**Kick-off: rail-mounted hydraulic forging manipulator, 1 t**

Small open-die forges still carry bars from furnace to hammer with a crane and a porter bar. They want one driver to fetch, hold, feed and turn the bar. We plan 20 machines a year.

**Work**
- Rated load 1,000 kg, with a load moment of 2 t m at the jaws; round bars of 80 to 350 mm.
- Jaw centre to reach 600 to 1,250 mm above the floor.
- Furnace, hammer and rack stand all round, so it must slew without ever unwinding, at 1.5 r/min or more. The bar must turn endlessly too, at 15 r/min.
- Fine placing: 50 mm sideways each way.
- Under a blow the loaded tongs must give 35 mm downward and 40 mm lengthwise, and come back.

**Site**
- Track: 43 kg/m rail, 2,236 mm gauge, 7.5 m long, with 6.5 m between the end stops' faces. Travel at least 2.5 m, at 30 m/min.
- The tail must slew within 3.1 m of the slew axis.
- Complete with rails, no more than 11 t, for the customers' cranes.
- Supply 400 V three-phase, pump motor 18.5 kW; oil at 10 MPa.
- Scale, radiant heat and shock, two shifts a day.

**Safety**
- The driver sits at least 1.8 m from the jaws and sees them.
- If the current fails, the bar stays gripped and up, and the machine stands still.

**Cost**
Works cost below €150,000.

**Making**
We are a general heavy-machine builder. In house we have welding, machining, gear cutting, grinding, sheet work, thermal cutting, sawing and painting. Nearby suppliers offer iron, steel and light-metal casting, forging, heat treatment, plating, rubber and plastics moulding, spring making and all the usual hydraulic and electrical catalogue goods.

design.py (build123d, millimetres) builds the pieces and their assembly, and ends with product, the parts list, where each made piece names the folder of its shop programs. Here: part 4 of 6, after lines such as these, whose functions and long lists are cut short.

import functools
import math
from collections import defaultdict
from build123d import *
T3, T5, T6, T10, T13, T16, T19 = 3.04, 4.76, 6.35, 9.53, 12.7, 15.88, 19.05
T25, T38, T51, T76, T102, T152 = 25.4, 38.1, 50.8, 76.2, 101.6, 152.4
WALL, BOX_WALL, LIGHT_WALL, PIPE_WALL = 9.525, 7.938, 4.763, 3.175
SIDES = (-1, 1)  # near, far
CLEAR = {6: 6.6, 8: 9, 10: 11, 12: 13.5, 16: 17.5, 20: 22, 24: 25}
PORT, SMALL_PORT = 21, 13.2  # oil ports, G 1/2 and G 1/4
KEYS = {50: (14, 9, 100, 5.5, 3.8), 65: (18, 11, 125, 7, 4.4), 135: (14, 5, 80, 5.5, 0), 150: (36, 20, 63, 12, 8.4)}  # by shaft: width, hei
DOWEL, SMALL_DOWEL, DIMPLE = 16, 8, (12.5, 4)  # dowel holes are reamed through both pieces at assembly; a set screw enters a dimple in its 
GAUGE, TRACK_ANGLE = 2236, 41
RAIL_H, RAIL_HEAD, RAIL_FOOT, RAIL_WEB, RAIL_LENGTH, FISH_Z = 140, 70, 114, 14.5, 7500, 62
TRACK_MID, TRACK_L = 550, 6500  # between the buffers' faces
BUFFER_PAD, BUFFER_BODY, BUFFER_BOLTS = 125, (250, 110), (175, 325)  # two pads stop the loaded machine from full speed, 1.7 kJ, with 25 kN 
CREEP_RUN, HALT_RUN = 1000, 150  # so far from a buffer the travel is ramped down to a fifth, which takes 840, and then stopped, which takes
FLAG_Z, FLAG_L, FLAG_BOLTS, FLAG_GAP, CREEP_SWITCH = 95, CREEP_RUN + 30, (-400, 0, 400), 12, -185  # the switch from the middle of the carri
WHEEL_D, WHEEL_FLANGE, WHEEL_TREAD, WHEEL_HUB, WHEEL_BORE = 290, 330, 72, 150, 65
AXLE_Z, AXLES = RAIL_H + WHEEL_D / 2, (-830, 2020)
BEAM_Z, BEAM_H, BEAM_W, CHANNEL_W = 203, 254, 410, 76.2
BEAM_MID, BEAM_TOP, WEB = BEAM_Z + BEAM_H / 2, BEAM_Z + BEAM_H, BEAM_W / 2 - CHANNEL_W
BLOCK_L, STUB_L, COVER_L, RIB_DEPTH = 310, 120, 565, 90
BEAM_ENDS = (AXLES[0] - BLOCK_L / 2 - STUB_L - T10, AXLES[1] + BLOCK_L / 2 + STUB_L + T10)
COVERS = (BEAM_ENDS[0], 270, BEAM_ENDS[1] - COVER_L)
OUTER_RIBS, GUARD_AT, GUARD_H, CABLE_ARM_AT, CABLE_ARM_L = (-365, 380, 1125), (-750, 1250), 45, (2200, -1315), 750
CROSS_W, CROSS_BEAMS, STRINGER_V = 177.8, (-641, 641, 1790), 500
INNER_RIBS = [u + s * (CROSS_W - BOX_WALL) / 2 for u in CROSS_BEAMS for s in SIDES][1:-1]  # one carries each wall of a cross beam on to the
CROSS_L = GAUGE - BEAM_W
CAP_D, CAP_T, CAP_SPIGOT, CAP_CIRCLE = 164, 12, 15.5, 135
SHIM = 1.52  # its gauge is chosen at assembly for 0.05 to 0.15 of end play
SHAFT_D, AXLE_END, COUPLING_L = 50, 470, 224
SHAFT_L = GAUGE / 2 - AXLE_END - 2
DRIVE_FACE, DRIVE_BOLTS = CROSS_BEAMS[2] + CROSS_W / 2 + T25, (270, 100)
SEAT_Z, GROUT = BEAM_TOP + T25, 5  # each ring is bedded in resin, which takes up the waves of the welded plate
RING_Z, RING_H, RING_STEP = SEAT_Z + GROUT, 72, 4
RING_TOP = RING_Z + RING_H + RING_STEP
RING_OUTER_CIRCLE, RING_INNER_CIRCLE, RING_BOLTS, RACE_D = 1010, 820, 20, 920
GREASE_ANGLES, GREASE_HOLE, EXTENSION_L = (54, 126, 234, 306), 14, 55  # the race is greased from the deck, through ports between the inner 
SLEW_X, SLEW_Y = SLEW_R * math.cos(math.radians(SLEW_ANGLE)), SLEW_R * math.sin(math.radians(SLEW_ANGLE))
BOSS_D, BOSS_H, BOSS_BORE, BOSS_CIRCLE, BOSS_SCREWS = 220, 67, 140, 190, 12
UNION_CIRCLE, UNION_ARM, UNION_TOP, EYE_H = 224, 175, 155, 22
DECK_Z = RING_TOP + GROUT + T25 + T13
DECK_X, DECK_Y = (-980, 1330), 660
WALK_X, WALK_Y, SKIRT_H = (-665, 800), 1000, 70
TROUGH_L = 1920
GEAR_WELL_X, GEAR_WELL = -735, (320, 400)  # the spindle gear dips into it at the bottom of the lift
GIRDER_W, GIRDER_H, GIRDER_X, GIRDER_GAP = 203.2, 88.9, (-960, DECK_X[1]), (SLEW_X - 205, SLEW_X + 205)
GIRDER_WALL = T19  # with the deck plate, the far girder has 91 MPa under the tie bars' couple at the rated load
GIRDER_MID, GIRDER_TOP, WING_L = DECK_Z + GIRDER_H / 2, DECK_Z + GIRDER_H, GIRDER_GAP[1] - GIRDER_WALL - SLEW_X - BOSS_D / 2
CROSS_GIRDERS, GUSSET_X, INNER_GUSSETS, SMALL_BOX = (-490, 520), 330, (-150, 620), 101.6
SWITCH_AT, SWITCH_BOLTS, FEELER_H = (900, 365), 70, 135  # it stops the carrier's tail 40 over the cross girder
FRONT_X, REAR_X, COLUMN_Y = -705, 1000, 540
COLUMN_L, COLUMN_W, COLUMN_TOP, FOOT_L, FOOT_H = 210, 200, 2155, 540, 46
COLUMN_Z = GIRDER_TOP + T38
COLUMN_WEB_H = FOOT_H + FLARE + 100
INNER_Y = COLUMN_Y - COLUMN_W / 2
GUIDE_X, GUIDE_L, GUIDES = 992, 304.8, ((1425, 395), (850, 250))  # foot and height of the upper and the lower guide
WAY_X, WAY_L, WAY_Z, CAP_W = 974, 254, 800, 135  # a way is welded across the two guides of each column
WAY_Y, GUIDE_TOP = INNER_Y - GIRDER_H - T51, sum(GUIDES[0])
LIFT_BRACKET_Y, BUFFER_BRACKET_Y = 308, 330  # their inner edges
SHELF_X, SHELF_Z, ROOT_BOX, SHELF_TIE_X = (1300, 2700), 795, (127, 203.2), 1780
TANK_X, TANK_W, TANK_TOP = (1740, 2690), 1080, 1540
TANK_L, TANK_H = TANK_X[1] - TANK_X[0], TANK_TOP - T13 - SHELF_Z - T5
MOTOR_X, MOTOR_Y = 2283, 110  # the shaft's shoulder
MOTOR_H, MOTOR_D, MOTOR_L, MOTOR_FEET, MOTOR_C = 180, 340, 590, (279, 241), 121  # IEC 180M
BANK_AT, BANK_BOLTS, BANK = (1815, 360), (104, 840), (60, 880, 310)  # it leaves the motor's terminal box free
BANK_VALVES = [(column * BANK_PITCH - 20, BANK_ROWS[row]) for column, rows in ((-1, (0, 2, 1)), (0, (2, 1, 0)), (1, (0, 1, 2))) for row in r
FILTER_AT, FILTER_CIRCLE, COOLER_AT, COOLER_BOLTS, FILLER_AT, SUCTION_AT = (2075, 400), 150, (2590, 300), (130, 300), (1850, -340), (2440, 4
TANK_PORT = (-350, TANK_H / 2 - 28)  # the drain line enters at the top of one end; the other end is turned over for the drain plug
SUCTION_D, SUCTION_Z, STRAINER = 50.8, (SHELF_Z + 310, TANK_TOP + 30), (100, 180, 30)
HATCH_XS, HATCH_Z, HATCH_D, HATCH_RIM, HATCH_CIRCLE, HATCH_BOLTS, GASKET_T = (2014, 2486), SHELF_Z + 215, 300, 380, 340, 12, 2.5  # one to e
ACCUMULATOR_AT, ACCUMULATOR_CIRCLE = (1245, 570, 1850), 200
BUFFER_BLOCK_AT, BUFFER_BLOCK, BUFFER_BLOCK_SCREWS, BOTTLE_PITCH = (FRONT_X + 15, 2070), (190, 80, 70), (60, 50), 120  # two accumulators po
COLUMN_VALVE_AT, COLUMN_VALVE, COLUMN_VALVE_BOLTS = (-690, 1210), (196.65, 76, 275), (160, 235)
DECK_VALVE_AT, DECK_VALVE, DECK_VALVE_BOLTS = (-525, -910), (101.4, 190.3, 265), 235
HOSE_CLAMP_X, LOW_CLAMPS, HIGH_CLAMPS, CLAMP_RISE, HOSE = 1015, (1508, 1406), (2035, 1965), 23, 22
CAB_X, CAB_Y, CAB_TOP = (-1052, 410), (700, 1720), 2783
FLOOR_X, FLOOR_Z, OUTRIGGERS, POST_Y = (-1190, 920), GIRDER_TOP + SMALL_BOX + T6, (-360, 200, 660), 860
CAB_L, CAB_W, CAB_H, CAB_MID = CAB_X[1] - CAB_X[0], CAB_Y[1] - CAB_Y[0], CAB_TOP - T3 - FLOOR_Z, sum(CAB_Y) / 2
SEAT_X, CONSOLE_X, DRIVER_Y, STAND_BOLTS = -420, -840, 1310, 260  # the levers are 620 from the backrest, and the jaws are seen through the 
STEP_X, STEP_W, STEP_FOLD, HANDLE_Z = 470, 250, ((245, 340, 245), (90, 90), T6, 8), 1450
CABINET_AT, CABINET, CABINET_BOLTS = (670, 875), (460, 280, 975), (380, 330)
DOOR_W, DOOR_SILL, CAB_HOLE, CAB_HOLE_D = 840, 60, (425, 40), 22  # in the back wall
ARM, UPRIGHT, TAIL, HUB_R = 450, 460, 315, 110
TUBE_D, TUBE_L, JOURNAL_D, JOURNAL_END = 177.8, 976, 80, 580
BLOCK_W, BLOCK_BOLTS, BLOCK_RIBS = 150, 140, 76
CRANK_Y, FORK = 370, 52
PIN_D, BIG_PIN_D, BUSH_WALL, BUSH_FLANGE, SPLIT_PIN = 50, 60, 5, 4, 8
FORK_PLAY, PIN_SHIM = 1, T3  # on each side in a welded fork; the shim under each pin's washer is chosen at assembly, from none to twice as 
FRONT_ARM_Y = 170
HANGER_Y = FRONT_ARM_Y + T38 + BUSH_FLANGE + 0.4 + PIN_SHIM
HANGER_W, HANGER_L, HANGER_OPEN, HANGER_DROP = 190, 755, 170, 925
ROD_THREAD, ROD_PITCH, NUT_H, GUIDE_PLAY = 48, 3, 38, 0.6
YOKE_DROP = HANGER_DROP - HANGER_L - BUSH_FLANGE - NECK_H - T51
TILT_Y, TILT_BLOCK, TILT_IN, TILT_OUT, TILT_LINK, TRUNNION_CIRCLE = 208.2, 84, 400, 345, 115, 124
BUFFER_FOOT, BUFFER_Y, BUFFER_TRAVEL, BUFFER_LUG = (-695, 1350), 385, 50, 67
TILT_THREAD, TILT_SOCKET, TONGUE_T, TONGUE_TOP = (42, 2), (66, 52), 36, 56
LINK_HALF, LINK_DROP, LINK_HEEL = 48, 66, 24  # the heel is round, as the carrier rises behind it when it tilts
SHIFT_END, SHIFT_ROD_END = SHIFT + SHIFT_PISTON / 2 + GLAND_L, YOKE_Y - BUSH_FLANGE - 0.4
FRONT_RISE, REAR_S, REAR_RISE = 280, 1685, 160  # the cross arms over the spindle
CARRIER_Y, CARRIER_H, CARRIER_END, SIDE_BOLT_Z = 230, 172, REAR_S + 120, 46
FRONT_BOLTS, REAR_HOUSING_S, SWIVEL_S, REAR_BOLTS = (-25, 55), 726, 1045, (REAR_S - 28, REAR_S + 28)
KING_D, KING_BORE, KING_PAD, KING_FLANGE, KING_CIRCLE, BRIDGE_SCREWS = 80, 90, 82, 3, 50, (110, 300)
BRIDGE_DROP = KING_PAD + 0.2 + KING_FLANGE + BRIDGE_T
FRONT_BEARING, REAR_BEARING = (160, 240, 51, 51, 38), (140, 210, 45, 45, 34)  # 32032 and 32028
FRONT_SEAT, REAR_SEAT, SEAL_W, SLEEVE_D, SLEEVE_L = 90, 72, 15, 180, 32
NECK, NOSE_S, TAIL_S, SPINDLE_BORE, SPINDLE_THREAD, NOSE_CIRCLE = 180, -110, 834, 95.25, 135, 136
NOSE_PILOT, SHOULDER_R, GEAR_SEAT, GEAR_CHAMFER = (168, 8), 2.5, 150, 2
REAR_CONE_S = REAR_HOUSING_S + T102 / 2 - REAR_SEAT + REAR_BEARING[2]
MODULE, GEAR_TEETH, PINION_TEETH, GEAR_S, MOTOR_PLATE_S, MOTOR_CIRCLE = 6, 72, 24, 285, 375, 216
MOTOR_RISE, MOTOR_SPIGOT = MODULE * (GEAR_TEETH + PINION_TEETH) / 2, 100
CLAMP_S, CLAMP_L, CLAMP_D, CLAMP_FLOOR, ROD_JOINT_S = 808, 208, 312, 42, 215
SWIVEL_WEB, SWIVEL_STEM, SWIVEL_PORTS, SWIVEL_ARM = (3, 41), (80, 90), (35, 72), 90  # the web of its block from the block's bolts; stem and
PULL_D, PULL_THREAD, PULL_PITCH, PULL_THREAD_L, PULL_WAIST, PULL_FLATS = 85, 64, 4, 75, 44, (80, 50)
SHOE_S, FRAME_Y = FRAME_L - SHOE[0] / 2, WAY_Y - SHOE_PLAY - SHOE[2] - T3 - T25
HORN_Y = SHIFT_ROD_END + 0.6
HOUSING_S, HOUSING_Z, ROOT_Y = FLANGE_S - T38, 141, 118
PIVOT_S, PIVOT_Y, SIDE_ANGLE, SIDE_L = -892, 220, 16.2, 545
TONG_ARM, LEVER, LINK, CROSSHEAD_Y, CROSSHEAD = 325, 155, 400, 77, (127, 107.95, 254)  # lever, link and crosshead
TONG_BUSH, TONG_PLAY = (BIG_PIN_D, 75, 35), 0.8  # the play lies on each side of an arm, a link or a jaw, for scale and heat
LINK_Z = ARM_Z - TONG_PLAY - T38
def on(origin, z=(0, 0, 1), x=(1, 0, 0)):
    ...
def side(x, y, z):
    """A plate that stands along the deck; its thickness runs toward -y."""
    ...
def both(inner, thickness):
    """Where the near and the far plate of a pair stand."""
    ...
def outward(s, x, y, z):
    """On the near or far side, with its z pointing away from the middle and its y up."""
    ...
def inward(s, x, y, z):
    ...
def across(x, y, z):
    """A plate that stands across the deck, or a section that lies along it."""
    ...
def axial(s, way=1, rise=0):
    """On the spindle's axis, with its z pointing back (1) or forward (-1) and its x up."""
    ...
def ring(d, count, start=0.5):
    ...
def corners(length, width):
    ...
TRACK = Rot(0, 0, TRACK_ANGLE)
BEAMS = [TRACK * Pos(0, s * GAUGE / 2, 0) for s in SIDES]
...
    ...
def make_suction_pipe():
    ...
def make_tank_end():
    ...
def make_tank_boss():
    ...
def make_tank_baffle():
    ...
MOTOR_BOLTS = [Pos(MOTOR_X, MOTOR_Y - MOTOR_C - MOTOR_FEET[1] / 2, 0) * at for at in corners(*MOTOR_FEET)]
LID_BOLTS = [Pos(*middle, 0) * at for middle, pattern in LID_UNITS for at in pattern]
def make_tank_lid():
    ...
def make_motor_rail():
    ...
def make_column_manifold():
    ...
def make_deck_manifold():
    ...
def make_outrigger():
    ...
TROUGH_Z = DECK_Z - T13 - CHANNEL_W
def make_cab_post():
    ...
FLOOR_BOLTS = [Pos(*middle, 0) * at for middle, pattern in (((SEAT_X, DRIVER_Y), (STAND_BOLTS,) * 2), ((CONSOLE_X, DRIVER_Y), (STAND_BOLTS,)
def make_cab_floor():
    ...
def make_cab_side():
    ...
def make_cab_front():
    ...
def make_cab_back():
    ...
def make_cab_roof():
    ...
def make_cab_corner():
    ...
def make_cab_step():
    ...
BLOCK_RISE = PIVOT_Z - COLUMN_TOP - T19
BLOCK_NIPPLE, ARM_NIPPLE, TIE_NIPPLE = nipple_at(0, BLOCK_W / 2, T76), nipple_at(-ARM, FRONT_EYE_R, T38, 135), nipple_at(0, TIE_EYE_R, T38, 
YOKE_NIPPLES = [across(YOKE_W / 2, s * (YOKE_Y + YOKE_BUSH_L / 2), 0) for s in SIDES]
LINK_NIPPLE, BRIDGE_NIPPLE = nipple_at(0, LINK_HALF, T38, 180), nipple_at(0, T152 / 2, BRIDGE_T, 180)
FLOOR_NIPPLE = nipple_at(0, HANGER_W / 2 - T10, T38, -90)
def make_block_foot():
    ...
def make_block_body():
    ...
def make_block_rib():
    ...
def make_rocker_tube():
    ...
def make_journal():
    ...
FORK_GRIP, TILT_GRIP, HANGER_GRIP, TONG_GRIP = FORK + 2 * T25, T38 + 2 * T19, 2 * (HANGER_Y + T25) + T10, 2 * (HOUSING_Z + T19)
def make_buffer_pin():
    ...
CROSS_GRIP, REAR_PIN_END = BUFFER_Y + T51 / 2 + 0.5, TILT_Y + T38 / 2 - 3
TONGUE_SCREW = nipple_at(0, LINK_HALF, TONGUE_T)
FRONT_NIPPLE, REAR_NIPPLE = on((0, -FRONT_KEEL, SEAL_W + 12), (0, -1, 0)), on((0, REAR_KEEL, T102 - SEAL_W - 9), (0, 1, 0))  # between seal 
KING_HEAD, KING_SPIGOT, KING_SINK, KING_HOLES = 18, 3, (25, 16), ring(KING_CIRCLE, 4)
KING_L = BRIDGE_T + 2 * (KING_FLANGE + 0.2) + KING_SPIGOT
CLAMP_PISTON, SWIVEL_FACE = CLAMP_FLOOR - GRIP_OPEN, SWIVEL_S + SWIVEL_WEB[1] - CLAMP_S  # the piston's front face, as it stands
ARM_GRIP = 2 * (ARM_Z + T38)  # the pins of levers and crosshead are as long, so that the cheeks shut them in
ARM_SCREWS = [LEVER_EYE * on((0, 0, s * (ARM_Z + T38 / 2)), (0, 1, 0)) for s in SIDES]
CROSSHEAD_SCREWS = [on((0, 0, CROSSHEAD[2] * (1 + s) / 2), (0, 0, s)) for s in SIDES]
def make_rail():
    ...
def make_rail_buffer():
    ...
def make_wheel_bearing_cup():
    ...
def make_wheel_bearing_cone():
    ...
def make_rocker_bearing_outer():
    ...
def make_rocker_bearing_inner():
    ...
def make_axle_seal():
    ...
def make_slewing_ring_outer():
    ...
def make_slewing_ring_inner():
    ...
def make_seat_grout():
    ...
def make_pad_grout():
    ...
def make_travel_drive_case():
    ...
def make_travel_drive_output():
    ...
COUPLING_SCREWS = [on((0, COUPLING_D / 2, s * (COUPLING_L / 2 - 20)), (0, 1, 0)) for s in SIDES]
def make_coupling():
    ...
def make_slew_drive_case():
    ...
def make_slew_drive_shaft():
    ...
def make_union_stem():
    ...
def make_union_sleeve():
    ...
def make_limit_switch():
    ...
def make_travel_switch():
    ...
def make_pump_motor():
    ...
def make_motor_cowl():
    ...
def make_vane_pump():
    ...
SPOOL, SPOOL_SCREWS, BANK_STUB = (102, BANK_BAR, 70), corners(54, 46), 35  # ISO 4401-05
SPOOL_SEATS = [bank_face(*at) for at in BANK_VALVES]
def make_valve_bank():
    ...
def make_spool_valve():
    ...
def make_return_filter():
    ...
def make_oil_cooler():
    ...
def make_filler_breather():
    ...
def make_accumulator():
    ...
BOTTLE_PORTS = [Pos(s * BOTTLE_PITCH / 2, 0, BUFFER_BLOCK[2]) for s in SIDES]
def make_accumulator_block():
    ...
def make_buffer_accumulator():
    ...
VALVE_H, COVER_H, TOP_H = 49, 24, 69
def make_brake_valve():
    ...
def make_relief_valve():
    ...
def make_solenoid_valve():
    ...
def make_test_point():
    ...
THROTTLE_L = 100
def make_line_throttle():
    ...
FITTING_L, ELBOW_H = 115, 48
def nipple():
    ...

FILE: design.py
@piece
def make_hose_end():
    with BuildPart() as end:
        add([nipple(), drum(16, 30, 60), drum(27, 55, FITTING_L)])
    return end.part


@piece
def make_hose_elbow():
    with BuildPart() as end:
        add([nipple(), drum(18, 30, ELBOW_H + 10), drum(16, (0, 0, ELBOW_H), (60, 0, ELBOW_H)), drum(27, (55, 0, ELBOW_H), (FITTING_L, 0, ELBOW_H))])
    return end.part


@piece
def make_hose_clamp():
    with BuildPart() as clamp:  # on a weld plate; the hose runs along x
        add([slab(-18, 18, -32, 32, 0, 5), slab(-15, 15, -28, 28, 5, 42), *[drum(11, (0, s * 20, 42), (0, s * 20, 47)) for s in SIDES]])
        add(drum(HOSE, (-20, 0, CLAMP_RISE), (20, 0, CLAMP_RISE)), mode=Mode.SUBTRACT)
    return clamp.part


CLEAT_RISE, SUPPLY_D = 17, 26


@piece
def make_cable_cleat():
    with BuildPart() as cleat:  # it takes the pull of the trailing cable, which runs along x
        add(slab(-30, 30, -20, 20, 0, 36))
        add(drum(SUPPLY_D, (-30, 0, CLEAT_RISE), (30, 0, CLEAT_RISE)), mode=Mode.SUBTRACT)
    return cleat.part


def grommet(hole, bore, panel, lip):
    """The panel lies under z = 0."""
    rim = hole + 2.5 * lip
    with BuildPart() as eyelet:
        revolve(section((bore, lip), (rim, lip), (rim, 0), (hole, 0), (hole, -panel), (rim, -panel), (rim, -panel - lip), (bore, -panel - lip)), Axis.Z)
    return eyelet.part


@piece
def make_cab_grommet():
    return grommet(CAB_HOLE_D, 15, T3, 2)


STRAINER_EAR = (42, 13)  # from the axis to the screw, and to each side of the slit
STRAINER_SCREW = on((*STRAINER_EAR, 17), (0, 1, 0))


@piece
def make_suction_strainer():
    d, length, socket = STRAINER
    with BuildPart() as strainer:  # the pipe's end stands on z = 0, in the clamping collar
        revolve(section((0, socket - length), (d, socket - length), (d, -5), (66, -5), (66, socket), (SUCTION_D, socket), (SUCTION_D, 0), (44, 0), (44, -10), (d - 4, -10), (d - 4, socket - length + 2), (0, socket - length + 2)), Axis.Z)
        add(slab(28, STRAINER_EAR[0] + 10, -STRAINER_EAR[1], STRAINER_EAR[1], 5, socket))
        add(slab(0, d, -1.5, 1.5, 0, socket), mode=Mode.SUBTRACT)
        with Locations(STRAINER_SCREW):
            add([drum(CLEAR[8], 0, -STRAINER_EAR[1]), drum(8, 0, -2 * STRAINER_EAR[1])], mode=Mode.SUBTRACT)
    return strainer.part


@piece
def make_grab_handle():
    with BuildPart() as handle:
        with BuildLine(Plane.YZ) as bow:
            FilletPolyline((-250, 0), (-250, 70), (250, 70), (250, 0), radius=35)
        with BuildSketch():
            with Locations((0, -250)):
                Circle(10)
        sweep(path=bow.line)
    return handle.part


PLUG_L, NIPPLE_L = 10, 5.5


@piece
def make_taper_plug():
    with BuildPart() as plug:  # DIN 906
        add(drum(PORT, -PLUG_L, 0))
        with BuildSketch():
            RegularPolygon(5, 6, major_radius=False)
        extrude(amount=-5, mode=Mode.SUBTRACT)
    return plug.part


@piece
def make_grease_nipple():
    with BuildPart() as cone_head:  # DIN 71412 A
        revolve(section((0, -NIPPLE_L), (4.8, -NIPPLE_L), (6, 0.6 - NIPPLE_L), (6, 3), (4.9, 4.4), (4.9, 5.8), (6.5, 6.8), (6.5, 7.9), (3.2, 10.5), (0, 10.5)), Axis.Z)
        with BuildSketch():
            RegularPolygon(3.5, 6, major_radius=False, rotation=30)
        extrude(amount=3)
        add([drum(2, 10, 10.5), drum(2.5, -NIPPLE_L, 3)], mode=Mode.SUBTRACT)  # its mouth, down to the check ball, and its outlet
    return cone_head.part


@piece
def make_nipple_extension():
    with BuildPart() as stem:
        add([drum(10, -8, 0), drum(12, 0, EXTENSION_L)])
        with BuildSketch(Plane.XY.offset(EXTENSION_L)):
            RegularPolygon(7, 6, major_radius=False)
        extrude(amount=-10)
        add([drum(3, -8, EXTENSION_L), drum(6, EXTENSION_L - 8, EXTENSION_L)], mode=Mode.SUBTRACT)
    return stem.part


def stand(height):
    with BuildPart() as foot:
        add([plate(STAND_BOLTS + 40, STAND_BOLTS + 40, 10, corners(STAND_BOLTS, STAND_BOLTS), CLEAR[10]), drum(110, 10, height)])
    return foot.part


@piece
def make_seat():
    with BuildPart() as seat:
        add([slab(-230, 220, -230, 230, 420, 510), slab(150, 240, -220, 220, 490, 950)])
        fillet(seat.edges().filter_by(Axis.Y).group_by(Axis.Z)[-1], 35)
        add(stand(420))
    return seat.part


DESK_Z, STOP_AT = 820, (0, 330)


@piece
def make_lever_console():
    with BuildPart() as console:
        add([stand(DESK_Z - 130), slab(-105, 105, -360, 360, DESK_Z - 130, DESK_Z)])
        with Locations((-50, 0, DESK_Z)), GridLocations(0, 72, 1, len(BANK_VALVES)):
            add([drum(12, 0, 180), drum(34, 180, 225)])
        add(drum(22, (*STOP_AT, DESK_Z), (*STOP_AT, DESK_Z - 40)), mode=Mode.SUBTRACT)
    return console.part


@piece
def make_emergency_stop():
    with BuildPart() as button:
        revolve(section((0, -20), (22, -20), (22, 0), (30, 0), (30, 11), (20, 11), (20, 20), (40, 20), (40, 33), (28, 39), (0, 39)), Axis.Z)
    return button.part


@piece
def make_control_cabinet():
    length, width, height = CABINET
    with BuildPart() as cabinet:
        add([plate(length, CABINET_BOLTS[1] + 30, 10, corners(*CABINET_BOLTS), CLEAR[10]), slab(-length / 2, length / 2, -width / 2, width / 2, 10, height)])
        add([slab(20 - length / 2, length / 2 - 20, width / 2, width / 2 + 14, 120, height - 25), drum(60, (130, width / 2, 780), (130, width / 2 + 40, 780))])  # door and isolator
    return cabinet.part


# Bought: fasteners

# Hexagon bolts are class 10.9, socket screws 12.9; those in the carrier, the guide frame, the tongs, the buffers and the tank's lid go in with thread lock, as do set screws, glands, rod ends, pull rod and clamp cylinder
SCREWS = {
    "Cap bolt": "ISO4017 M12x30", "Drive bolt": "ISO4017 M16x35", "Ring bolt": "ISO4017 M20x100", "Deck bolt": "ISO4017 M20x80", "Union bolt": "ISO4017 M12x35", "Torque arm bolt": "ISO4017 M12x35",
    "Slew drive screw": "ISO4762 M12x35", "Keeper bolt with thread lock": "ISO4017 M16x35", "Journal bolt with thread lock": "ISO4017 M16x35", "Block bolt": "ISO4017 M16x40", "Trunnion bolt": "ISO4017 M12x35", "Jaw pin bolt": "ISO4017 M12x25",
    "Side bolt": "ISO4017 M20x65", "Plate bolt": "ISO4017 M10x45", "Bridge screw": "ISO4762 M20x50", "King screw": "ISO4762 M16x60", "Rotation motor bolt": "ISO4017 M12x30", "Swivel screw": "ISO4762 M12x40",
    "Head screw": "ISO4762 M20x140", "Flange bolt": "ISO4017 M24x110", "Motor bolt": "ISO4017 M12x40", "Unit bolt": "ISO4017 M10x20", "Floor bolt": "ISO4017 M10x30", "Column manifold screw": "ISO4762 M12x90", "Deck manifold screw": "ISO4762 M12x200",
    "Brake valve screw": "ISO4762 M8x60", "Relief valve screw": "ISO4762 M8x35", "Solenoid valve screw": "ISO4762 M8x80", "Spool valve screw": "ISO4762 M6x80", "Hatch bolt": "ISO4017 M10x20", "Strainer screw": "ISO4762 M8x25",
    "Buffer bolt": "ISO4017 M24x140", "Flag bolt": "ISO4017 M10x35", "Switch bolt": "ISO4017 M10x20", "Shoe screw": "ISO4762 M12x35", "Accumulator block screw": "ISO4762 M10x90", "Guard bolt": "ISO4017 M10x20",
}
HEXAGON = {10: (16, 6.4), 12: (18, 7.5), 16: (24, 10), 20: (30, 12.5), 24: (36, 15)}  # across flats, head height
SOCKET = {6: (10, 5), 8: (13, 6), 10: (16, 8), 12: (18, 10), 16: (24, 14), 20: (30, 17)}  # head diameter, key


@functools.cache
def screw(name):
    standard, size = SCREWS[name].split(" M")
    d, length = map(int, size.split("x"))
    with BuildPart() as bolt:
        revolve(section((0, -length), (d - 1.2, -length), (d, 0.6 - length), (d, 0), (0, 0)), Axis.Z)
        if standard == "ISO4017":
            with BuildSketch():
                RegularPolygon(HEXAGON[d][0] / 2, 6, major_radius=False)
            extrude(amount=HEXAGON[d][1])
        else:
            add(drum(SOCKET[d][0], 0, d))
            with BuildSketch(Plane.XY.offset(d)):
                RegularPolygon(SOCKET[d][1] / 2, 6, major_radius=False)
            extrude(amount=-0.55 * d, mode=Mode.SUBTRACT)
    bolt.part.label = name
    return bolt.part


DOWELS = {"Ring dowel": (DOWEL, 100), "Housing dowel": (DOWEL, 60), "Plate dowel": (SMALL_DOWEL, 40)}


@functools.cache
def dowel(name):
    d, length = DOWELS[name]
    with BuildPart() as pin:
        add(drum(d, 0, length))
        chamfer(pin.edges().filter_by(GeomType.CIRCLE), d / 10)
    pin.part.label = name
    return pin.part


SET_SCREW_L = 20


def set_screw(d):
    with BuildPart() as grub:
        revolve(section((0, -SET_SCREW_L), (d - 1.2, -SET_SCREW_L), (d, 0.6 - SET_SCREW_L), (d, 0), (0, 0)), Axis.Z)
        with BuildSketch():
            RegularPolygon(d / 4, 6, major_radius=False)
        extrude(amount=-d / 2, mode=Mode.SUBTRACT)
    return grub.part


@piece
def make_set_screw():
    return set_screw(12)


@piece
def make_horn_screw():
    return set_screw(10)


def nut(d, flats, height):
    with BuildPart() as hexagon:
        with BuildSketch():
            RegularPolygon(flats / 2, 6, major_radius=False, rotation=30)
        extrude(amount=height)
        Hole(d / 2)
    return hexagon.part


@piece
def make_flange_nut():
    return nut(24, 36, 21.5)


@piece
def make_floor_nut():
    with BuildPart() as lock:
        with BuildSketch():
            RegularPolygon(8, 6, major_radius=False, rotation=30)
        extrude(amount=8.4)
        with Locations((0, 0, 8.4)):
            Cone(7.5, 6.4, 3, align=(Align.CENTER, Align.CENTER, Align.MIN))
        Hole(5)
    return lock.part


@piece
def make_buffer_nut():
    return nut(24, 36, 21.5)


@piece
def make_flag_nut():
    return make_floor_nut().moved(Location())


@piece
def make_rod_nut():
    return nut(ROD_THREAD, 75, NUT_H)


TENSION_NUT_H = 60


@piece
def make_tension_nut():
    with BuildPart() as tensioner:  # it is run on by hand, and its jack bolts stretch the rod
        add(washer(106, PULL_THREAD, TENSION_NUT_H))
        with BuildSketch(Plane.XY.offset(TENSION_NUT_H)):
            with PolarLocations(43, 12):
                RegularPolygon(5, 6, major_radius=False)
        extrude(amount=14)
    return tensioner.part


LOCK_NUT_D, LOCK_NUT_H, TAB_D, TAB_T = 175, 22, 160, 2


@piece
def make_tab_washer():
    (width, height, *_), slot = KEYS[SPINDLE_THREAD], LOCK_NUT_D / 2 - 5.8
    with BuildPart() as lock:  # MB27; its first outer tab is bent up into a slot of the nut
        add(washer(TAB_D, SPINDLE_THREAD + 0.2, TAB_T))
        add(slab(SPINDLE_THREAD / 2 - height, SPINDLE_THREAD / 2 + 4, 0.25 - width / 2, width / 2 - 0.25, 0, TAB_T))
        add([Rot(0, 0, 45) * at * slab(-2, 12, -6.5, 6.5, 0, TAB_T) for at in ring(TAB_D, 19, 0)[1:]])
        add([Rot(0, 0, 45) * tab for tab in (slab(slot - 4, slot + TAB_T, -6.5, 6.5, 0, TAB_T), slab(slot, slot + TAB_T, -6.5, 6.5, TAB_T, 9))])
    return lock.part


@piece
def make_lock_nut():
    with BuildPart() as lock:  # KM27
        add(washer(LOCK_NUT_D, SPINDLE_THREAD, LOCK_NUT_H))
        with Locations(*ring(LOCK_NUT_D, 4)):
            add(slab(-6, 6, -7, 7, 0, LOCK_NUT_H), mode=Mode.SUBTRACT)
    return lock.part


def key(size):
    width, height, length, *_ = KEYS[size]
    with BuildPart() as bar:
        with BuildSketch():
            SlotOverall(length, width)
        extrude(amount=height)
    return bar.part


@piece
def make_shaft_key():
    return key(50)


@piece
def make_hub_key():
    return key(WHEEL_BORE)


@piece
def make_gear_key():
    return key(GEAR_SEAT)


def split_pin(through):
    """Its eye stands on z = 0; its legs are bent round the pin."""
    wide, r = SPLIT_PIN - 0.6, through / 2
    with BuildPart() as wire:
        with BuildSketch(Plane.XZ):
            with Locations((0, -r)):
                Circle(r + wide / 2)
                Circle(r, mode=Mode.SUBTRACT)
            add(mirrored((through, -3 * r), (0, -r)), mode=Mode.INTERSECT)
            with Locations((0, 7.5)):
                Circle(7.5)
                Circle(wide / 2, mode=Mode.SUBTRACT)
        extrude(amount=wide / 2, both=True)
        add(drum(wide - 0.1, 2, -through - 2))
    return wire.part


@piece
def make_split_pin():
    return split_pin(PIN_D)


@piece
def make_long_split_pin():
    return split_pin(BIG_PIN_D)


# Where the fittings and the small pieces stand

ON_SIDES = list(zip(SIDES, BEAMS))
RAIL_BUFFERS = [beam * on((TRACK_MID + s * TRACK_L / 2, 0, 0), x=(s, 0, 0)) for s in SIDES for beam in BEAMS]
BUFFER_BOLT_AXES = [stop * side(x, -BUFFER_BODY[1] / 2, FISH_Z) for stop in RAIL_BUFFERS for x in BUFFER_BOLTS]
FLAG_BOLT_AXES = [rail * outward(1, FLAG_MID + x, RAIL_WEB / 2 + T5, FISH_Z) for rail in RAILS for x in FLAG_BOLTS]
SWITCH_PADS = [beam * on((CREEP_SWITCH - u, BEAM_W / 2 - CHANNEL_W / 2, BEAM_Z), (0, 0, -1), (0, 1, 0)) for beam in RUNNERS for u in (0, CREEP_RUN - HALT_RUN)]  # creep and halt: backward on the near side, forward on the far
AXLE_FRAMES = [wheel * on((0, 0, 0), (0, s, 0), (0, 0, 1)) for wheel, s in zip(WHEELS, SIDES * 2)]
CAPS = [wheel * outward(way * s, 0, BEAM_W / 2 + SHIM, 0) for way in (1, -1) for wheel, s in zip(WHEELS, SIDES * 2)]  # outboard, then inboard
FLIP = Rot(180, 0, 0)
CUPS = [cap * Pos(0, 0, -CAP_SPIGOT) * FLIP for cap in CAPS]
SHAFTS = [axle * Pos(0, 0, 1 - GAUGE / 2) for axle in AXLE_FRAMES[2:]]
COUPLINGS = [axle * Pos(0, 0, -AXLE_END) for axle in AXLE_FRAMES[2:]]
SHAFT_KEYS = [at for axle, shaft in zip(AXLE_FRAMES[2:], SHAFTS) for at in (axle * key_at(SHAFT_D, END_KEY - AXLE_END), shaft * key_at(SHAFT_D, END_KEY), shaft * key_at(SHAFT_D, SHAFT_L - END_KEY))]
TRAVEL_DRIVE = TRACK * Pos(AXLES[1], 0, AXLE_Z)
TANK_MID, TANK_WALL_Z, TROUGH_XS = sum(TANK_X) / 2, SHELF_Z + T5 + TANK_H / 2, (DECK_X[0] + BEAM_H / 2, DECK_X[1] - BEAM_H / 2)
TANK_ENDS = [across(TANK_X[0], 0, TANK_WALL_Z), across(TANK_X[1] - T5, 0, TANK_WALL_Z) * Rot(0, 0, 180)]
TANK_BOSSES = [TANK_ENDS[0] * Pos(*TANK_PORT, -T16) * FLIP, TANK_ENDS[1] * Pos(*TANK_PORT, T5 + T16)]  # their outer faces
CABLE_CLEAT = TRACK * Pos(CABLE_ARM_AT[0] + CABLE_ARM_L - 40, CABLE_ARM_AT[1] + 28.5, BEAM_TOP + T10 + T6)
CAB_GROMMET = across(CAB_X[1], CAB_MID, FLOOR_Z) * Pos(*CAB_HOLE, 0)
SKIRT_Z, CAB_MIDDLE = DECK_Z - T13 - SKIRT_H / 2, sum(CAB_X) / 2
CAB_CORNERS = ((CAB_X[0] + T3, CAB_Y[0] + T3), (CAB_X[1] - T3, CAB_Y[0] + T3), (CAB_X[1] - T3, CAB_Y[1] - T3), (CAB_X[0] + T3, CAB_Y[1] - T3))
ACCUMULATOR, VALVE_BANK, CONSOLE = Pos(*ACCUMULATOR_AT), Pos(*BANK_AT, TANK_TOP), Pos(CONSOLE_X, DRIVER_Y, FLOOR_Z)
BUFFER_BLOCKS = [inward(s, BUFFER_BLOCK_AT[0], INNER_Y - T25, BUFFER_BLOCK_AT[1]) for s in SIDES]
SWITCHES = [Pos(x, SWITCH_AT[1], z) * Rot(0, 0, 180) for x, z in ((SWITCH_AT[0], DECK_Z), (GUIDE_X, GUIDE_TOP + T10))]
EXTENSIONS = [Pos(0, 0, RING_TOP) * at for at in GREASE_PORTS]
HATCHES = [outward(1, x, TANK_W / 2, HATCH_Z) for x in HATCH_XS]
UNIT_BOLTS = [*(Pos(0, 0, TANK_TOP + 10) * at for at in LID_BOLTS), *(ACCUMULATOR * Pos(0, 0, 10) * at for at in ring(ACCUMULATOR_CIRCLE, 4)), *(switch * Pos(0, 0, 8) * at for switch in SWITCHES for at in SWITCH_HOLES)]
HOSE_CLAMPS = [*(side(HOSE_CLAMP_X, -COLUMN_Y - COLUMN_W / 2, z) for z in LOW_CLAMPS), *(across(FRONT_X + COLUMN_L / 2, -COLUMN_Y, z) for z in HIGH_CLAMPS)]
JOURNALS = [rocker * outward(s, 0, TUBE_L / 2, 0) for rocker in ROCKERS for s in SIDES]
JOURNAL_ENDS = [at * Pos(0, 0, JOURNAL_END - TUBE_L / 2) for at in JOURNALS]

TRUNNION_PINS = [REAR * Pos(-ARM, s * TILT_Y, 0) * outward(way * s, 0, TILT_BLOCK + FORK_PLAY + T25, 0) for way in (-1, 1) for s in SIDES]
FORK_PINS = [outward(s, at.X, CRANK_Y - FORK_GRIP / 2, at.Z) for at in (*TOPS, TAIL_PIN, LIFT_PIN) for s in SIDES]
BUFFER_LUGS = [outward(1, BUFFER_PIN.X, s * BUFFER_Y + y - T25, BUFFER_PIN.Z) for s in SIDES for y in both(FORK / 2, T25)]
TILT_PINS = [link * on((0, s * TILT_GRIP / 2, TILT_LINK), (0, -s, 0), (0, 0, -s)) for s, link in zip(SIDES, TILT_LINKS)]
TONGUES = [link * side(0, TONGUE_T / 2, TILT_LINK) for link in TILT_LINKS]
BUFFER_EYES = [at * on((0, -T51 / 2, BUFFER_L), (0, 1, 0)) for at in BUFFERS]
SHIFTERS, GLANDS = [cross * side(0, 0, 0) for cross in CROSSES], [cross * inward(s, 0, SHIFT_END, 0) for cross in CROSSES for s in SIDES]
SMALL_ENDS = [*(at * Pos(0, 0, FORK_GRIP) for at in FORK_PINS), *(FRONT_CROSS * outward(s, 0, CROSS_GRIP, 0) for s in SIDES)]
TOP_PIN, ON_SHIM = HANGER * inward(-1, 0, HANGER_Y + T25 + T10, 0), Pos(0, 0, PIN_SHIM)
PIVOT_PINS = [SPINDLE * on((PIVOT_S, s * PIVOT_Y, TONG_GRIP / 2), (0, 0, -1)) for s in SIDES[::-1]]
JAW_PINS = [arm * on((-TONG_ARM, 0, s * ARM_GRIP / 2), (0, 0, -s)) for s, arm in zip(SIDES, ARMS)]
BIG_ENDS = [TOP_PIN * Pos(0, 0, HANGER_GRIP), *(at * Pos(0, 0, TONG_GRIP) for at in PIVOT_PINS)]
HANGER_FLOOR, YOKE_TOP = HANGER * Pos(0, 0, -HANGER_L), YOKE * Pos(0, 0, YOKE_DROP + T51)
BRIDGES = [cross * Pos(0, 0, -BRIDGE_DROP) for cross in CROSSES]
KING_PINS = [cross * Pos(0, 0, KING_SPIGOT - KING_PAD - KING_L) for cross in CROSSES]
PADS = both(CARRIER_Y + T25, T10)
FRONT_CUP, REAR_CUP = axial(FRONT_SEAT - T152 / 2, -1), axial(REAR_CONE_S - REAR_BEARING[2])
TURN_MOTOR, SWIVEL = CARRIER * axial(MOTOR_PLATE_S + T19, 1, MOTOR_RISE), CARRIER * axial(SWIVEL_S + SWIVEL_WEB[1])
CLAMP = SPINDLE * axial(CLAMP_S)
PISTON = CLAMP * Pos(0, 0, CLAMP_PISTON)
PINIONS = [SLEW_PINION, PINION]
CROSSHEAD_AT = SPINDLE * side(CROSSHEAD_S, CROSSHEAD[2] / 2, 0)
LINK_PLATES = [link * Pos(0, 0, z) for link in LINKS for z in (-LINK_Z - T38, LINK_Z)]
TONG_BUSHES = [at * Pos(0, 0, (T38 - TONG_BUSH[2]) / 2) * Pos(x, 0, 0) for at in LINK_PLATES for x in (0, LINK)] + [arm * on((0, 0, s * ARM_GRIP / 2), (0, 0, -s)) * Pos(0, 0, 0.5) for arm in ARMS for s in SIDES]
SUNK = SET_SCREW_L - DIMPLE[1]  # from a pin's skin to the top of its set screw
SET_SCREWS = [*(sleeve * at for sleeve in COUPLINGS for at in COUPLING_SCREWS), *(arm * at * Pos(0, 0, BIG_PIN_D / 2 + SUNK) for arm in ARMS for at in ARM_SCREWS),
              *(CROSSHEAD_AT * at * Pos(0, 0, CROSSHEAD_Y + BIG_PIN_D / 2 + SUNK - CROSSHEAD[2] / 2) for at in CROSSHEAD_SCREWS), *(at * LUG_TURN * on((0, PIN_D / 2 + SUNK, T25 / 2), (0, 1, 0)) for at in BUFFER_LUGS),
              *(at * TONGUE_SCREW * Pos(0, 0, PIN_D / 2 + SUNK - LINK_HALF) for at in TONGUES)]
FRONT_ARMS, HORNS = [FRONT * side(0, y, 0) for y in both(FRONT_ARM_Y, T38)], [REAR_CROSS * side(0, y, 0) for y in both(HORN_Y, T19)]
TIE_EYES = [inward(-way, top.X, T38 / 2 - way * s * CRANK_Y, top.Z) for s in SIDES for way, top in zip(SIDES, TOPS)]
LINK_EYES = [link * side(0, T38 / 2, 0) for link in TILT_LINKS]
SHOES = [REAR_CROSS * outward(s, SHOE_S, FRAME_Y + T25 + T3, -REAR_RISE) for s in SIDES]
FRONT_HOUSING, REAR_HOUSING = CARRIER * across(-T152 / 2, 0, 0), CARRIER * across(REAR_HOUSING_S - T102 / 2, 0, 0)
NIPPLES = [frame * at for frames, at in ((BLOCKS, BLOCK_NIPPLE), (FRONT_ARMS, ARM_NIPPLE), (TRUNNION_PINS, Pos(0, 0, 16)), (TIE_EYES, TIE_NIPPLE), ([YOKE * at for at in YOKE_NIPPLES], Pos()), (LINK_EYES, LINK_NIPPLE), (BRIDGES, BRIDGE_NIPPLE)) for frame in frames]
NIPPLES += [HANGER_FLOOR * Rot(0, 0, 90) * FLOOR_NIPPLE, FRONT_HOUSING * FRONT_NIPPLE, REAR_HOUSING * REAR_NIPPLE, *(at * Pos(0, 0, EXTENSION_L) for at in EXTENSIONS)]
THROTTLES = [COLUMN_MANIFOLD * COLUMN_PORTS[2], DECK_MANIFOLD * DECK_PORTS[2]]
HOSE_ENDS = [*(COLUMN_MANIFOLD * at * Pos(0, 0, THROTTLE_L * (k == 2)) for k, at in enumerate(COLUMN_PORTS)), *(DECK_MANIFOLD * DECK_PORTS[k] for k in (0, 1, 3)), *(lift * at for lift in LIFTS for at in LIFT_PORTS), TANK_BOSSES[0]]
HOSE_ELBOWS = [*(unit * at for unit, ports in ((SLEW_DRIVE, SLEW_PORTS), *((tilt, TILT_PORTS) for tilt in TILTS), (TURN_MOTOR, TURN_PORTS)) for at in ports), THROTTLES[1] * Pos(0, 0, THROTTLE_L) * Rot(0, 0, 55)]
TONG_WALL = on((HOUSING_S, ROOT_Y, 0), (0, -1, 0), (-1, 0, 0)) * Rot(0, SIDE_ANGLE, 0)

if __name__ == "__main__":
    assembly = Compound(children=[
        *[at * make_rail() for at in RAILS],  # Rail
        *[at * make_rail_buffer() for at in RAIL_BUFFERS],  # Rail buffer
        *[at * screw("Buffer bolt") for at in BUFFER_BOLT_AXES],  # Buffer bolt
        *[at * Pos(0, 0, -BUFFER_BODY[1]) * FLIP * make_buffer_nut() for at in BUFFER_BOLT_AXES],  # Buffer nut
        *[rail * on((FLAG_MID, BEAM_W / 2, FLAG_Z), (0, 0, -1), (0, -1, 0)) * make_switch_flag() for rail in RAILS],  # Switch flag
        *[at * screw("Flag bolt") for at in FLAG_BOLT_AXES],  # Flag bolt
        *[at * Pos(0, 0, -T5 - RAIL_WEB) * FLIP * make_flag_nut() for at in FLAG_BOLT_AXES],  # Flag nut
        *[beam * on((AXLES[0] + BLOCK_L / 2, s * WEB, BEAM_MID), (1, 0, 0), (0, 0, -s)) * make_side_channel() for beam in BEAMS for s in SIDES],  # Side channel
        *[beam * on((u, s * WEB, BEAM_MID), (1, 0, 0), (0, 0, -s)) * make_channel_stub() for beam in BEAMS for u in (BEAM_ENDS[0] + T10, AXLES[1] + BLOCK_L / 2) for s in SIDES],  # Channel stub
        *[beam * outward(s, u, WEB, AXLE_Z) * make_wheel_block() for beam in BEAMS for u in AXLES for s in SIDES],  # Wheel block
        *[beam * across(u, 0, BEAM_MID) * make_beam_end() for beam in BEAMS for u in (BEAM_ENDS[0], BEAM_ENDS[1] - T10)],  # Beam end
        *[beam * Pos(u, 0, BEAM_MID - T19 / 2) * make_buffer_rib() for beam in BEAMS for u in (BEAM_ENDS[0] + T10 + RIB_DEPTH / 2, BEAM_ENDS[1] - T10 - RIB_DEPTH / 2)],  # Buffer rib
        *[beam * Pos(u + COVER_L / 2, 0, BEAM_TOP) * make_beam_cover() for beam in BEAMS for u in COVERS],  # Beam cover
        *[beam * across(u - T10 / 2, way * s * (BEAM_W / 2 + WEB + WALL) / 2, BEAM_MID) * make_beam_rib() for s, beam in ON_SIDES for way, us in ((1, OUTER_RIBS), (-1, INNER_RIBS)) for u in us],  # Beam rib
        *[TRACK * side(u, CROSS_L / 2, BEAM_MID) * make_cross_beam() for u in CROSS_BEAMS],  # Cross beam
        *[TRACK * across(CROSS_BEAMS[0] + CROSS_W / 2, s * STRINGER_V, BEAM_MID) * make_stringer() for s in SIDES],  # Stringer
        *[at * make_switch_pad() for at in SWITCH_PADS],  # Switch pad
        *[at * Pos(0, 0, T16) * make_travel_switch() for at in SWITCH_PADS],  # Travel switch
        *[pad * Pos(0, 0, T16 + 8) * at * screw("Switch bolt") for pad in SWITCH_PADS for at in SWITCH_HOLES],  # Switch bolt
        TRACK * side(*GUARD_AT, BEAM_TOP + T10 + GUARD_H / 2) * make_beam_guard(),  # Beam guard-1
        TRACK * across(*CABLE_ARM_AT, BEAM_TOP + T10) * make_cable_arm(),  # Cable arm-1
        CABLE_CLEAT * make_cable_cleat(),  # Cable cleat-1
        TRACK * Pos(0, 0, BEAM_TOP) * make_ring_seat(),  # Ring seat-1
        TRACK * across(DRIVE_FACE - T25, 0, AXLE_Z) * make_drive_bracket(),  # Drive bracket-1
        *[at * make_wheel_bearing_cup() for at in CUPS],  # Wheel bearing cup
        *[at * Pos(0, 0, -SHIM) * make_cap_shim() for at in CAPS],  # Cap shim
        *[at * make_bearing_cap() for at in CAPS[:6]],  # Bearing cap
        *[at * make_seal_cap() for at in CAPS[6:]],  # Seal cap
        *[at * Pos(0, 0, CAP_T - 1) * FLIP * make_axle_seal() for at in CAPS[6:]],  # Axle seal
        *[cap * Pos(0, 0, CAP_T) * at * screw("Cap bolt") for cap in CAPS for at in ring(CAP_CIRCLE, 4)],  # Cap bolt
        TRAVEL_DRIVE * make_travel_drive_case(),  # Travel drive case-1
        *[TRACK * across(DRIVE_FACE + 15, 0, AXLE_Z) * at * screw("Drive bolt") for at in corners(*DRIVE_BOLTS)],  # Drive bolt
        TRACK * Pos(0, 0, SEAT_Z) * make_seat_grout(),  # Seat grout-1
        TRACK * Pos(0, 0, RING_Z) * make_slewing_ring_outer(),  # Slewing ring outer-1
        *[TRACK * Pos(0, 0, RING_Z + RING_H) * at * screw("Ring bolt") for at in ring(RING_OUTER_CIRCLE, RING_BOLTS)],  # Ring bolt
        TRACK * Pos(0, 0, SEAT_Z) * make_union_stem(),  # Union stem-1
        *[TRACK * Pos(0, 0, SEAT_Z + 15) * at * screw("Union bolt") for at in ring(UNION_CIRCLE, 4, 0)],  # Union bolt
        *[at * make_wheel() for at in AXLE_FRAMES[::2]],  # Wheel
        *[at * make_floating_wheel() for at in AXLE_FRAMES[1::2]],  # Floating wheel
        *[at * Pos(0, 0, -WHEEL_HUB / 2) * FLIP * make_wheel_spacer() for at in AXLE_FRAMES],  # Wheel spacer
        *[at * make_idle_axle() for at in AXLE_FRAMES[:2]],  # Idle axle
        *[at * make_drive_axle() for at in AXLE_FRAMES[2:]],  # Drive axle
        *[at * make_wheel_bearing_cone() for at in CUPS],  # Wheel bearing cone
        *[at * make_drive_shaft() for at in SHAFTS],  # Drive shaft
        *[at * make_coupling() for at in COUPLINGS],  # Coupling
        *[at * make_shaft_key() for at in SHAFT_KEYS],  # Shaft key
        TRAVEL_DRIVE * on((0, 0, 0), (0, 1, 0), (0, 0, 1)) * make_travel_drive_output(),  # Travel drive output-1
        Pos(0, 0, DECK_Z - T13) * make_deck_plate(),  # Deck plate-1
        Pos(0, 0, RING_TOP + GROUT) * make_ring_pad(),  # Ring pad-1
        Pos(0, 0, RING_TOP) * make_pad_grout(),  # Pad grout-1
        side(TROUGH_XS[1], TROUGH_L / 2, TROUGH_Z) * make_trough(),  # Trough-1
        *[side(TROUGH_XS[0], y, TROUGH_Z) * make_front_trough() for y in (-GEAR_WELL[1] / 2, TROUGH_L / 2)],  # Front trough
        side(sum(WALK_X) / 2, T6 - WALK_Y, SKIRT_Z) * make_skirt(),  # Skirt-1
        *[across(x, (T6 - WALK_Y - DECK_Y) / 2, SKIRT_Z) * make_skirt_return() for x in (WALK_X[0], WALK_X[1] - T6)],  # Skirt return
        across(GIRDER_X[0], COLUMN_Y, GIRDER_MID) * make_far_girder(),  # Far girder-1
        across(GIRDER_X[0], -COLUMN_Y, GIRDER_MID) * make_front_girder(),  # Front girder-1
        across(GIRDER_GAP[1], -COLUMN_Y, GIRDER_MID) * make_rear_girder(),  # Rear girder-1
        *[across(x, s * COLUMN_Y, GIRDER_MID) * make_girder_end() for x, s in ((GIRDER_X[0] - GIRDER_WALL, -1), (GIRDER_X[0] - GIRDER_WALL, 1), (GIRDER_GAP[0], -1), (GIRDER_GAP[1] - GIRDER_WALL, -1))],  # Girder end
        across(GIRDER_GAP[0] + GIRDER_WALL, (GIRDER_W - GIRDER_H) / 2 - COLUMN_Y, GIRDER_MID) * make_girder_bridge(),  # Girder bridge-1
        across(FRONT_X + FOOT_L / 2, (GIRDER_W - GIRDER_H) / 2 - COLUMN_Y, GIRDER_TOP + T25 / 2) * make_girder_strap(),  # Girder strap-1
        side(CROSS_GIRDERS[0], COLUMN_Y - GIRDER_W / 2, DECK_Z + T51 / 2) * make_cross_bar(),  # Cross bar-1
        side(CROSS_GIRDERS[1], COLUMN_Y - GIRDER_W / 2, GIRDER_MID) * make_cross_girder(),  # Cross girder-1
        *[at * make_limit_switch() for at in SWITCHES],  # Limit switch
        on((GUSSET_X, -COLUMN_Y - GIRDER_W / 2, DECK_Z), (-1, 0, 0), (0, -1, 0)) * make_deck_gusset(),  # Deck gusset-1
        *[on((x, s * (COLUMN_Y - GIRDER_W / 2), DECK_Z), (-s, 0, 0), (0, -s, 0)) * make_deck_gusset() for s in SIDES for x in INNER_GUSSETS],  # Deck gusset
        SLEW_DRIVE * Pos(0, 0, -BOSS_H) * make_drive_boss(),  # Drive boss-1
        *[side(SLEW_X + s * (BOSS_D + WING_L) / 2, SLEW_Y + GIRDER_WALL - 4, DECK_Z + BOSS_H / 2) * make_drive_wing() for s in SIDES],  # Drive wing
        *[column * Pos(0, 0, GIRDER_TOP) * make_column_base() for column in COLUMNS],  # Column base
        *[column * side(0, y, COLUMN_Z) * make_column_face() for column in COLUMNS for y in both(COLUMN_W / 2 - T10, T10)],  # Column face
        *[column * on((s * (COLUMN_L / 2 - T6), 0, COLUMN_TOP - T25), (s, 0, 0), (0, 0, -1)) * make_column_side() for column in COLUMNS for s in SIDES],  # Column side
        *[column * across(x, 0, COLUMN_Z + COLUMN_WEB_H / 2) * make_column_web() for column in COLUMNS for x in (T6 - COLUMN_L / 2, COLUMN_L / 2 - T6 - T13)],  # Column web
        *[column * Pos(0, 0, COLUMN_TOP - T25) * make_column_cap() for column in COLUMNS],  # Column cap
        *[across(REAR_X + COLUMN_L / 2, s * (LIFT_BRACKET_Y + COLUMN_Y + COLUMN_W / 2) / 2, LIFT_PIN.Z) * make_lift_bracket() for s in SIDES],  # Lift bracket
        *[side(LIFT_PIN.X, s * CRANK_Y + y, LIFT_PIN.Z) * make_lift_lug() for s in SIDES for y in both(FORK / 2, T25)],  # Lift lug
        *[across(BUFFER_PIN.X + BUFFER_LUG, s * (BUFFER_BRACKET_Y + INNER_Y) / 2, BUFFER_PIN.Z) * make_buffer_bracket() for s in SIDES],  # Buffer bracket
        *[at * make_buffer_lug() for at in BUFFER_LUGS],  # Buffer lug
        *[at * LUG_TURN * make_buffer_pin() for at in BUFFER_LUGS[::2]],  # Buffer pin
        *[Pos(GUIDE_X, s * (INNER_Y - GIRDER_H / 2), GUIDES[0][0]) * make_upper_guide() for s in SIDES],  # Upper guide
        *[Pos(REAR_X, s * (INNER_Y - GIRDER_H / 2), GUIDES[1][0]) * make_lower_guide() for s in SIDES],  # Lower guide
        *[Pos(WAY_X, s * (WAY_Y + T51 / 2), WAY_Z) * make_guide_way() for s in SIDES],  # Guide way
        *[on((GUIDE_X, s * (INNER_Y - CAP_W / 2), GUIDE_TOP), x=(s, 0, 0)) * make_guide_cap() for s in SIDES],  # Guide cap
        ACCUMULATOR * Pos(0, 0, -T13) * make_accumulator_shelf(),  # Accumulator shelf-1
        *[at * Pos(0, 0, -T25) * make_accumulator_pad() for at in BUFFER_BLOCKS],  # Accumulator pad
        side(COLUMN_VALVE_AT[0], -COLUMN_Y - COLUMN_W / 2, COLUMN_VALVE_AT[1]) * make_manifold_pad(),  # Manifold pad-1
        *[at * make_hose_clamp() for at in HOSE_CLAMPS],  # Hose clamp
        side(GIRDER_X[1] + ROOT_BOX[0] / 2, DECK_Y, SHELF_Z - ROOT_BOX[1] / 2) * make_shelf_root(),  # Shelf root-1
        *[outward(1, GIRDER_X[1], y - T19, DECK_Z) * make_shelf_stay() for y in both(COLUMN_Y - GIRDER_W / 2 - T19, T19)],  # Shelf stay
        *[side(0, y, 0) * make_shelf_web() for y in both(DECK_Y, T13)],  # Shelf web
        side(SHELF_TIE_X, DECK_Y, SHELF_Z - T10 - GIRDER_H / 2) * make_shelf_tie(),  # Shelf tie-1
        Pos((SHELF_PLATE_X + SHELF_X[1]) / 2, 0, SHELF_Z - T10) * make_shelf_plate(),  # Shelf plate-1
        Pos(TANK_MID, 0, SHELF_Z) * make_tank_floor(),  # Tank floor-1
        side(TANK_MID, T5 - TANK_W / 2, TANK_WALL_Z) * make_tank_side(),  # Tank side-1
        side(TANK_MID, TANK_W / 2, TANK_WALL_Z) * make_hatch_wall(),  # Hatch wall-1
        *[at * make_hatch_ring() for at in HATCHES],  # Hatch ring
        *[at * Pos(0, 0, T19) * make_hatch_gasket() for at in HATCHES],  # Hatch gasket
        *[at * Pos(0, 0, T19 + GASKET_T) * make_hatch_cover() for at in HATCHES],  # Hatch cover
        *[hatch * Pos(0, 0, T19 + GASKET_T + T6) * at * screw("Hatch bolt") for hatch in HATCHES for at in ring(HATCH_CIRCLE, HATCH_BOLTS)],  # Hatch bolt

        *[at * make_tank_end() for at in TANK_ENDS],  # Tank end
        *[at * Pos(0, 0, -T16) * make_tank_boss() for at in TANK_BOSSES],  # Tank boss
        across(MOTOR_X, 0, TANK_WALL_Z) * make_tank_baffle(),  # Tank baffle-1
        Pos(0, 0, TANK_TOP - T13) * make_tank_lid(),  # Tank lid-1
        *[side(x, CAB_Y[1], GIRDER_TOP + SMALL_BOX / 2) * make_outrigger() for x in OUTRIGGERS],  # Outrigger
        Pos(TROUGH_XS[0], POST_Y, TROUGH_Z + WALL) * make_cab_post(),  # Cab post-1
        Pos(0, 0, FLOOR_Z - T6) * make_cab_floor(),  # Cab floor-1
        *[on((*at, FLOOR_Z)) * Rot(0, 0, 90 * k) * make_cab_corner() for k, at in enumerate(CAB_CORNERS)],  # Cab corner
        *[side(CAB_MIDDLE, y, FLOOR_Z) * make_cab_side() for y in (CAB_Y[0] + T3, CAB_Y[1])],  # Cab side
        across(CAB_X[0], CAB_MID, FLOOR_Z) * make_cab_front(),  # Cab front-1
        across(CAB_X[1] - T3, CAB_MID, FLOOR_Z) * make_cab_back(),  # Cab back-1
        Pos(CAB_MIDDLE, CAB_MID, CAB_TOP - T3) * make_cab_roof(),  # Cab roof-1
        on((STEP_X, CAB_Y[1] + 35, FLOOR_Z - T6), (1, 0, 0), (0, 0, -1)) * make_cab_step(),  # Cab step-1
        across(CAB_X[1], CAB_Y[1] - 30, HANDLE_Z) * make_grab_handle(),  # Grab handle-1
        Pos(0, 0, RING_Z) * make_slewing_ring_inner(),  # Slewing ring inner-1
        *[Pos(0, 0, DECK_Z) * at * screw("Deck bolt") for at in ring(RING_INNER_CIRCLE, RING_BOLTS)],  # Deck bolt
        *[at * make_nipple_extension() for at in EXTENSIONS],  # Nipple extension
        Pos(0, 0, SEAT_Z) * make_union_sleeve(),  # Union sleeve-1
        Pos(UNION_ARM, 0, DECK_Z + EYE_H) * screw("Torque arm bolt"),  # Torque arm bolt-1
        SLEW_DRIVE * make_slew_drive_case(),  # Slew drive case-1
        *[SLEW_DRIVE * Pos(0, 0, 14) * at * screw("Slew drive screw") for at in ring(BOSS_CIRCLE, BOSS_SCREWS)],  # Slew drive screw
        *[Pos(MOTOR_X + s * MOTOR_FEET[0] / 2, MOTOR_Y - MOTOR_C - MOTOR_FEET[1] / 2, TANK_TOP) * make_motor_rail() for s in SIDES],  # Motor rail
        PUMP_SET * make_pump_motor(),  # Pump motor-1
        PUMP_SET * Pos(0, 0, -MOTOR_L) * make_motor_cowl(),  # Motor cowl-1
        PUMP_SET * make_vane_pump(),  # Vane pump-1
        *[at * Pos(0, 0, TANK_TOP + T10 + 18) * screw("Motor bolt") for at in MOTOR_BOLTS],  # Motor bolt
        VALVE_BANK * make_valve_bank(),  # Valve bank-1
        *[VALVE_BANK * at * make_spool_valve() for at in SPOOL_SEATS],  # Spool valve
        *[VALVE_BANK * seat * Pos(0, 0, SPOOL[2]) * at * screw("Spool valve screw") for seat in SPOOL_SEATS for at in SPOOL_SCREWS],  # Spool valve screw
        Pos(*FILTER_AT, TANK_TOP) * make_return_filter(),  # Return filter-1
        Pos(*COOLER_AT, TANK_TOP) * make_oil_cooler(),  # Oil cooler-1
        Pos(*FILLER_AT, TANK_TOP) * make_filler_breather(),  # Filler breather-1
        ACCUMULATOR * make_accumulator(),  # Accumulator-1
        *[at * make_accumulator_block() for at in BUFFER_BLOCKS],  # Accumulator block
        *[block * Pos(0, 0, BUFFER_BLOCK[2]) * at * screw("Accumulator block screw") for block in BUFFER_BLOCKS for at in corners(*BUFFER_BLOCK_SCREWS)],  # Accumulator block screw
        *[block * at * make_buffer_accumulator() for block in BUFFER_BLOCKS for at in BOTTLE_PORTS],  # Buffer accumulator
        CONSOLE * make_lever_console(),  # Lever console-1
        CONSOLE * Pos(*STOP_AT, DESK_Z) * make_emergency_stop(),  # Emergency stop-1
        Pos(SEAT_X, DRIVER_Y, FLOOR_Z) * make_seat(),  # Seat-1
        Pos(*CABINET_AT, FLOOR_Z) * make_control_cabinet(),  # Control cabinet-1
        *[at * screw("Unit bolt") for at in UNIT_BOLTS],  # Unit bolt
        *[Pos(0, 0, FLOOR_Z + 10) * at * screw("Floor bolt") for at in FLOOR_BOLTS],  # Floor bolt
        *[Pos(0, 0, FLOOR_Z - T6) * at * FLIP * make_floor_nut() for at in FLOOR_BOLTS],  # Floor nut
        CAB_GROMMET * make_cab_grommet(),  # Cab grommet-1
        Pos(*SUCTION_AT, SUCTION_Z[0]) * make_suction_pipe(),  # Suction pipe-1
        Pos(*SUCTION_AT, SUCTION_Z[0]) * make_suction_strainer(),  # Suction strainer-1
        Pos(*SUCTION_AT, SUCTION_Z[0]) * STRAINER_SCREW * screw("Strainer screw"),  # Strainer screw-1
        *[at * make_taper_plug() for at in (*(DECK_MANIFOLD * at for at in DECK_PLUGS), TANK_BOSSES[1])],  # Taper plug
        COLUMN_MANIFOLD * make_column_manifold(),  # Column manifold-1
        *[COLUMN_MANIFOLD * side(0, -COLUMN_VALVE[1] / 2, COLUMN_VALVE[2] / 2) * at * screw("Column manifold screw") for at in corners(*COLUMN_VALVE_BOLTS)],  # Column manifold screw
        COLUMN_MANIFOLD * COLUMN_SLABS[0] * make_brake_valve(),  # Brake valve-1
        *[COLUMN_MANIFOLD * COLUMN_SLABS[0] * Pos(0, 0, VALVE_H) * at * screw("Brake valve screw") for at in SLAB_SCREWS],  # Brake valve screw
        *[COLUMN_MANIFOLD * at * make_test_point() for at in COLUMN_SIDES],  # Test point
        DECK_MANIFOLD * make_deck_manifold(),  # Deck manifold-1
        *[Pos(DECK_VALVE_AT[0] + s * DECK_VALVE_BOLTS / 2, DECK_VALVE_AT[1], DECK_Z + DECK_VALVE[1]) * screw("Deck manifold screw") for s in SIDES],  # Deck manifold screw
        *[DECK_MANIFOLD * at * make_relief_valve() for at in DECK_SLABS],  # Relief valve
        *[DECK_MANIFOLD * face * Pos(0, 0, COVER_H) * at * screw("Relief valve screw") for face in DECK_SLABS for at in COVER_SCREWS],  # Relief valve screw
        DECK_MANIFOLD * DECK_TOP * make_solenoid_valve(),  # Solenoid valve-1
        *[DECK_MANIFOLD * DECK_TOP * Pos(0, 0, TOP_H) * at * screw("Solenoid valve screw") for at in TOP_SCREWS],  # Solenoid valve screw
        *[at * make_line_throttle() for at in THROTTLES],  # Line throttle
        *[column * Pos(0, 0, COLUMN_TOP) * make_block_foot() for column in COLUMNS],  # Block foot
        *[at * make_block_body() for at in BLOCKS],  # Block body
        *[at * on(((T13 + s * BLOCK_RIBS) / 2, -BLOCK_RISE, T76), (-1, 0, 0), (0, 0, 1)) * make_block_rib() for at in BLOCKS for s in SIDES],  # Block rib
        *[at * Pos(0, 0, T76 / 2) * make_rocker_bearing_outer() for at in BLOCKS],  # Rocker bearing outer
        *[column * Pos(0, 0, COLUMN_TOP + T19) * at * screw("Block bolt") for column in COLUMNS for at in corners(BLOCK_BOLTS, BLOCK_BOLTS)],  # Block bolt
        SLEW_PINION * make_slew_drive_shaft(),  # Slew drive shaft-1
        SLEW_PINION * make_slew_pinion(),  # Slew pinion-1
        *[rocker * side(0, TUBE_L / 2, 0) * make_rocker_tube() for rocker in ROCKERS],  # Rocker tube
        *[at * make_journal() for at in JOURNALS],  # Journal
        *[at * Pos(0, 0, T76 / 2) * make_rocker_bearing_inner() for at in BLOCKS],  # Rocker bearing inner
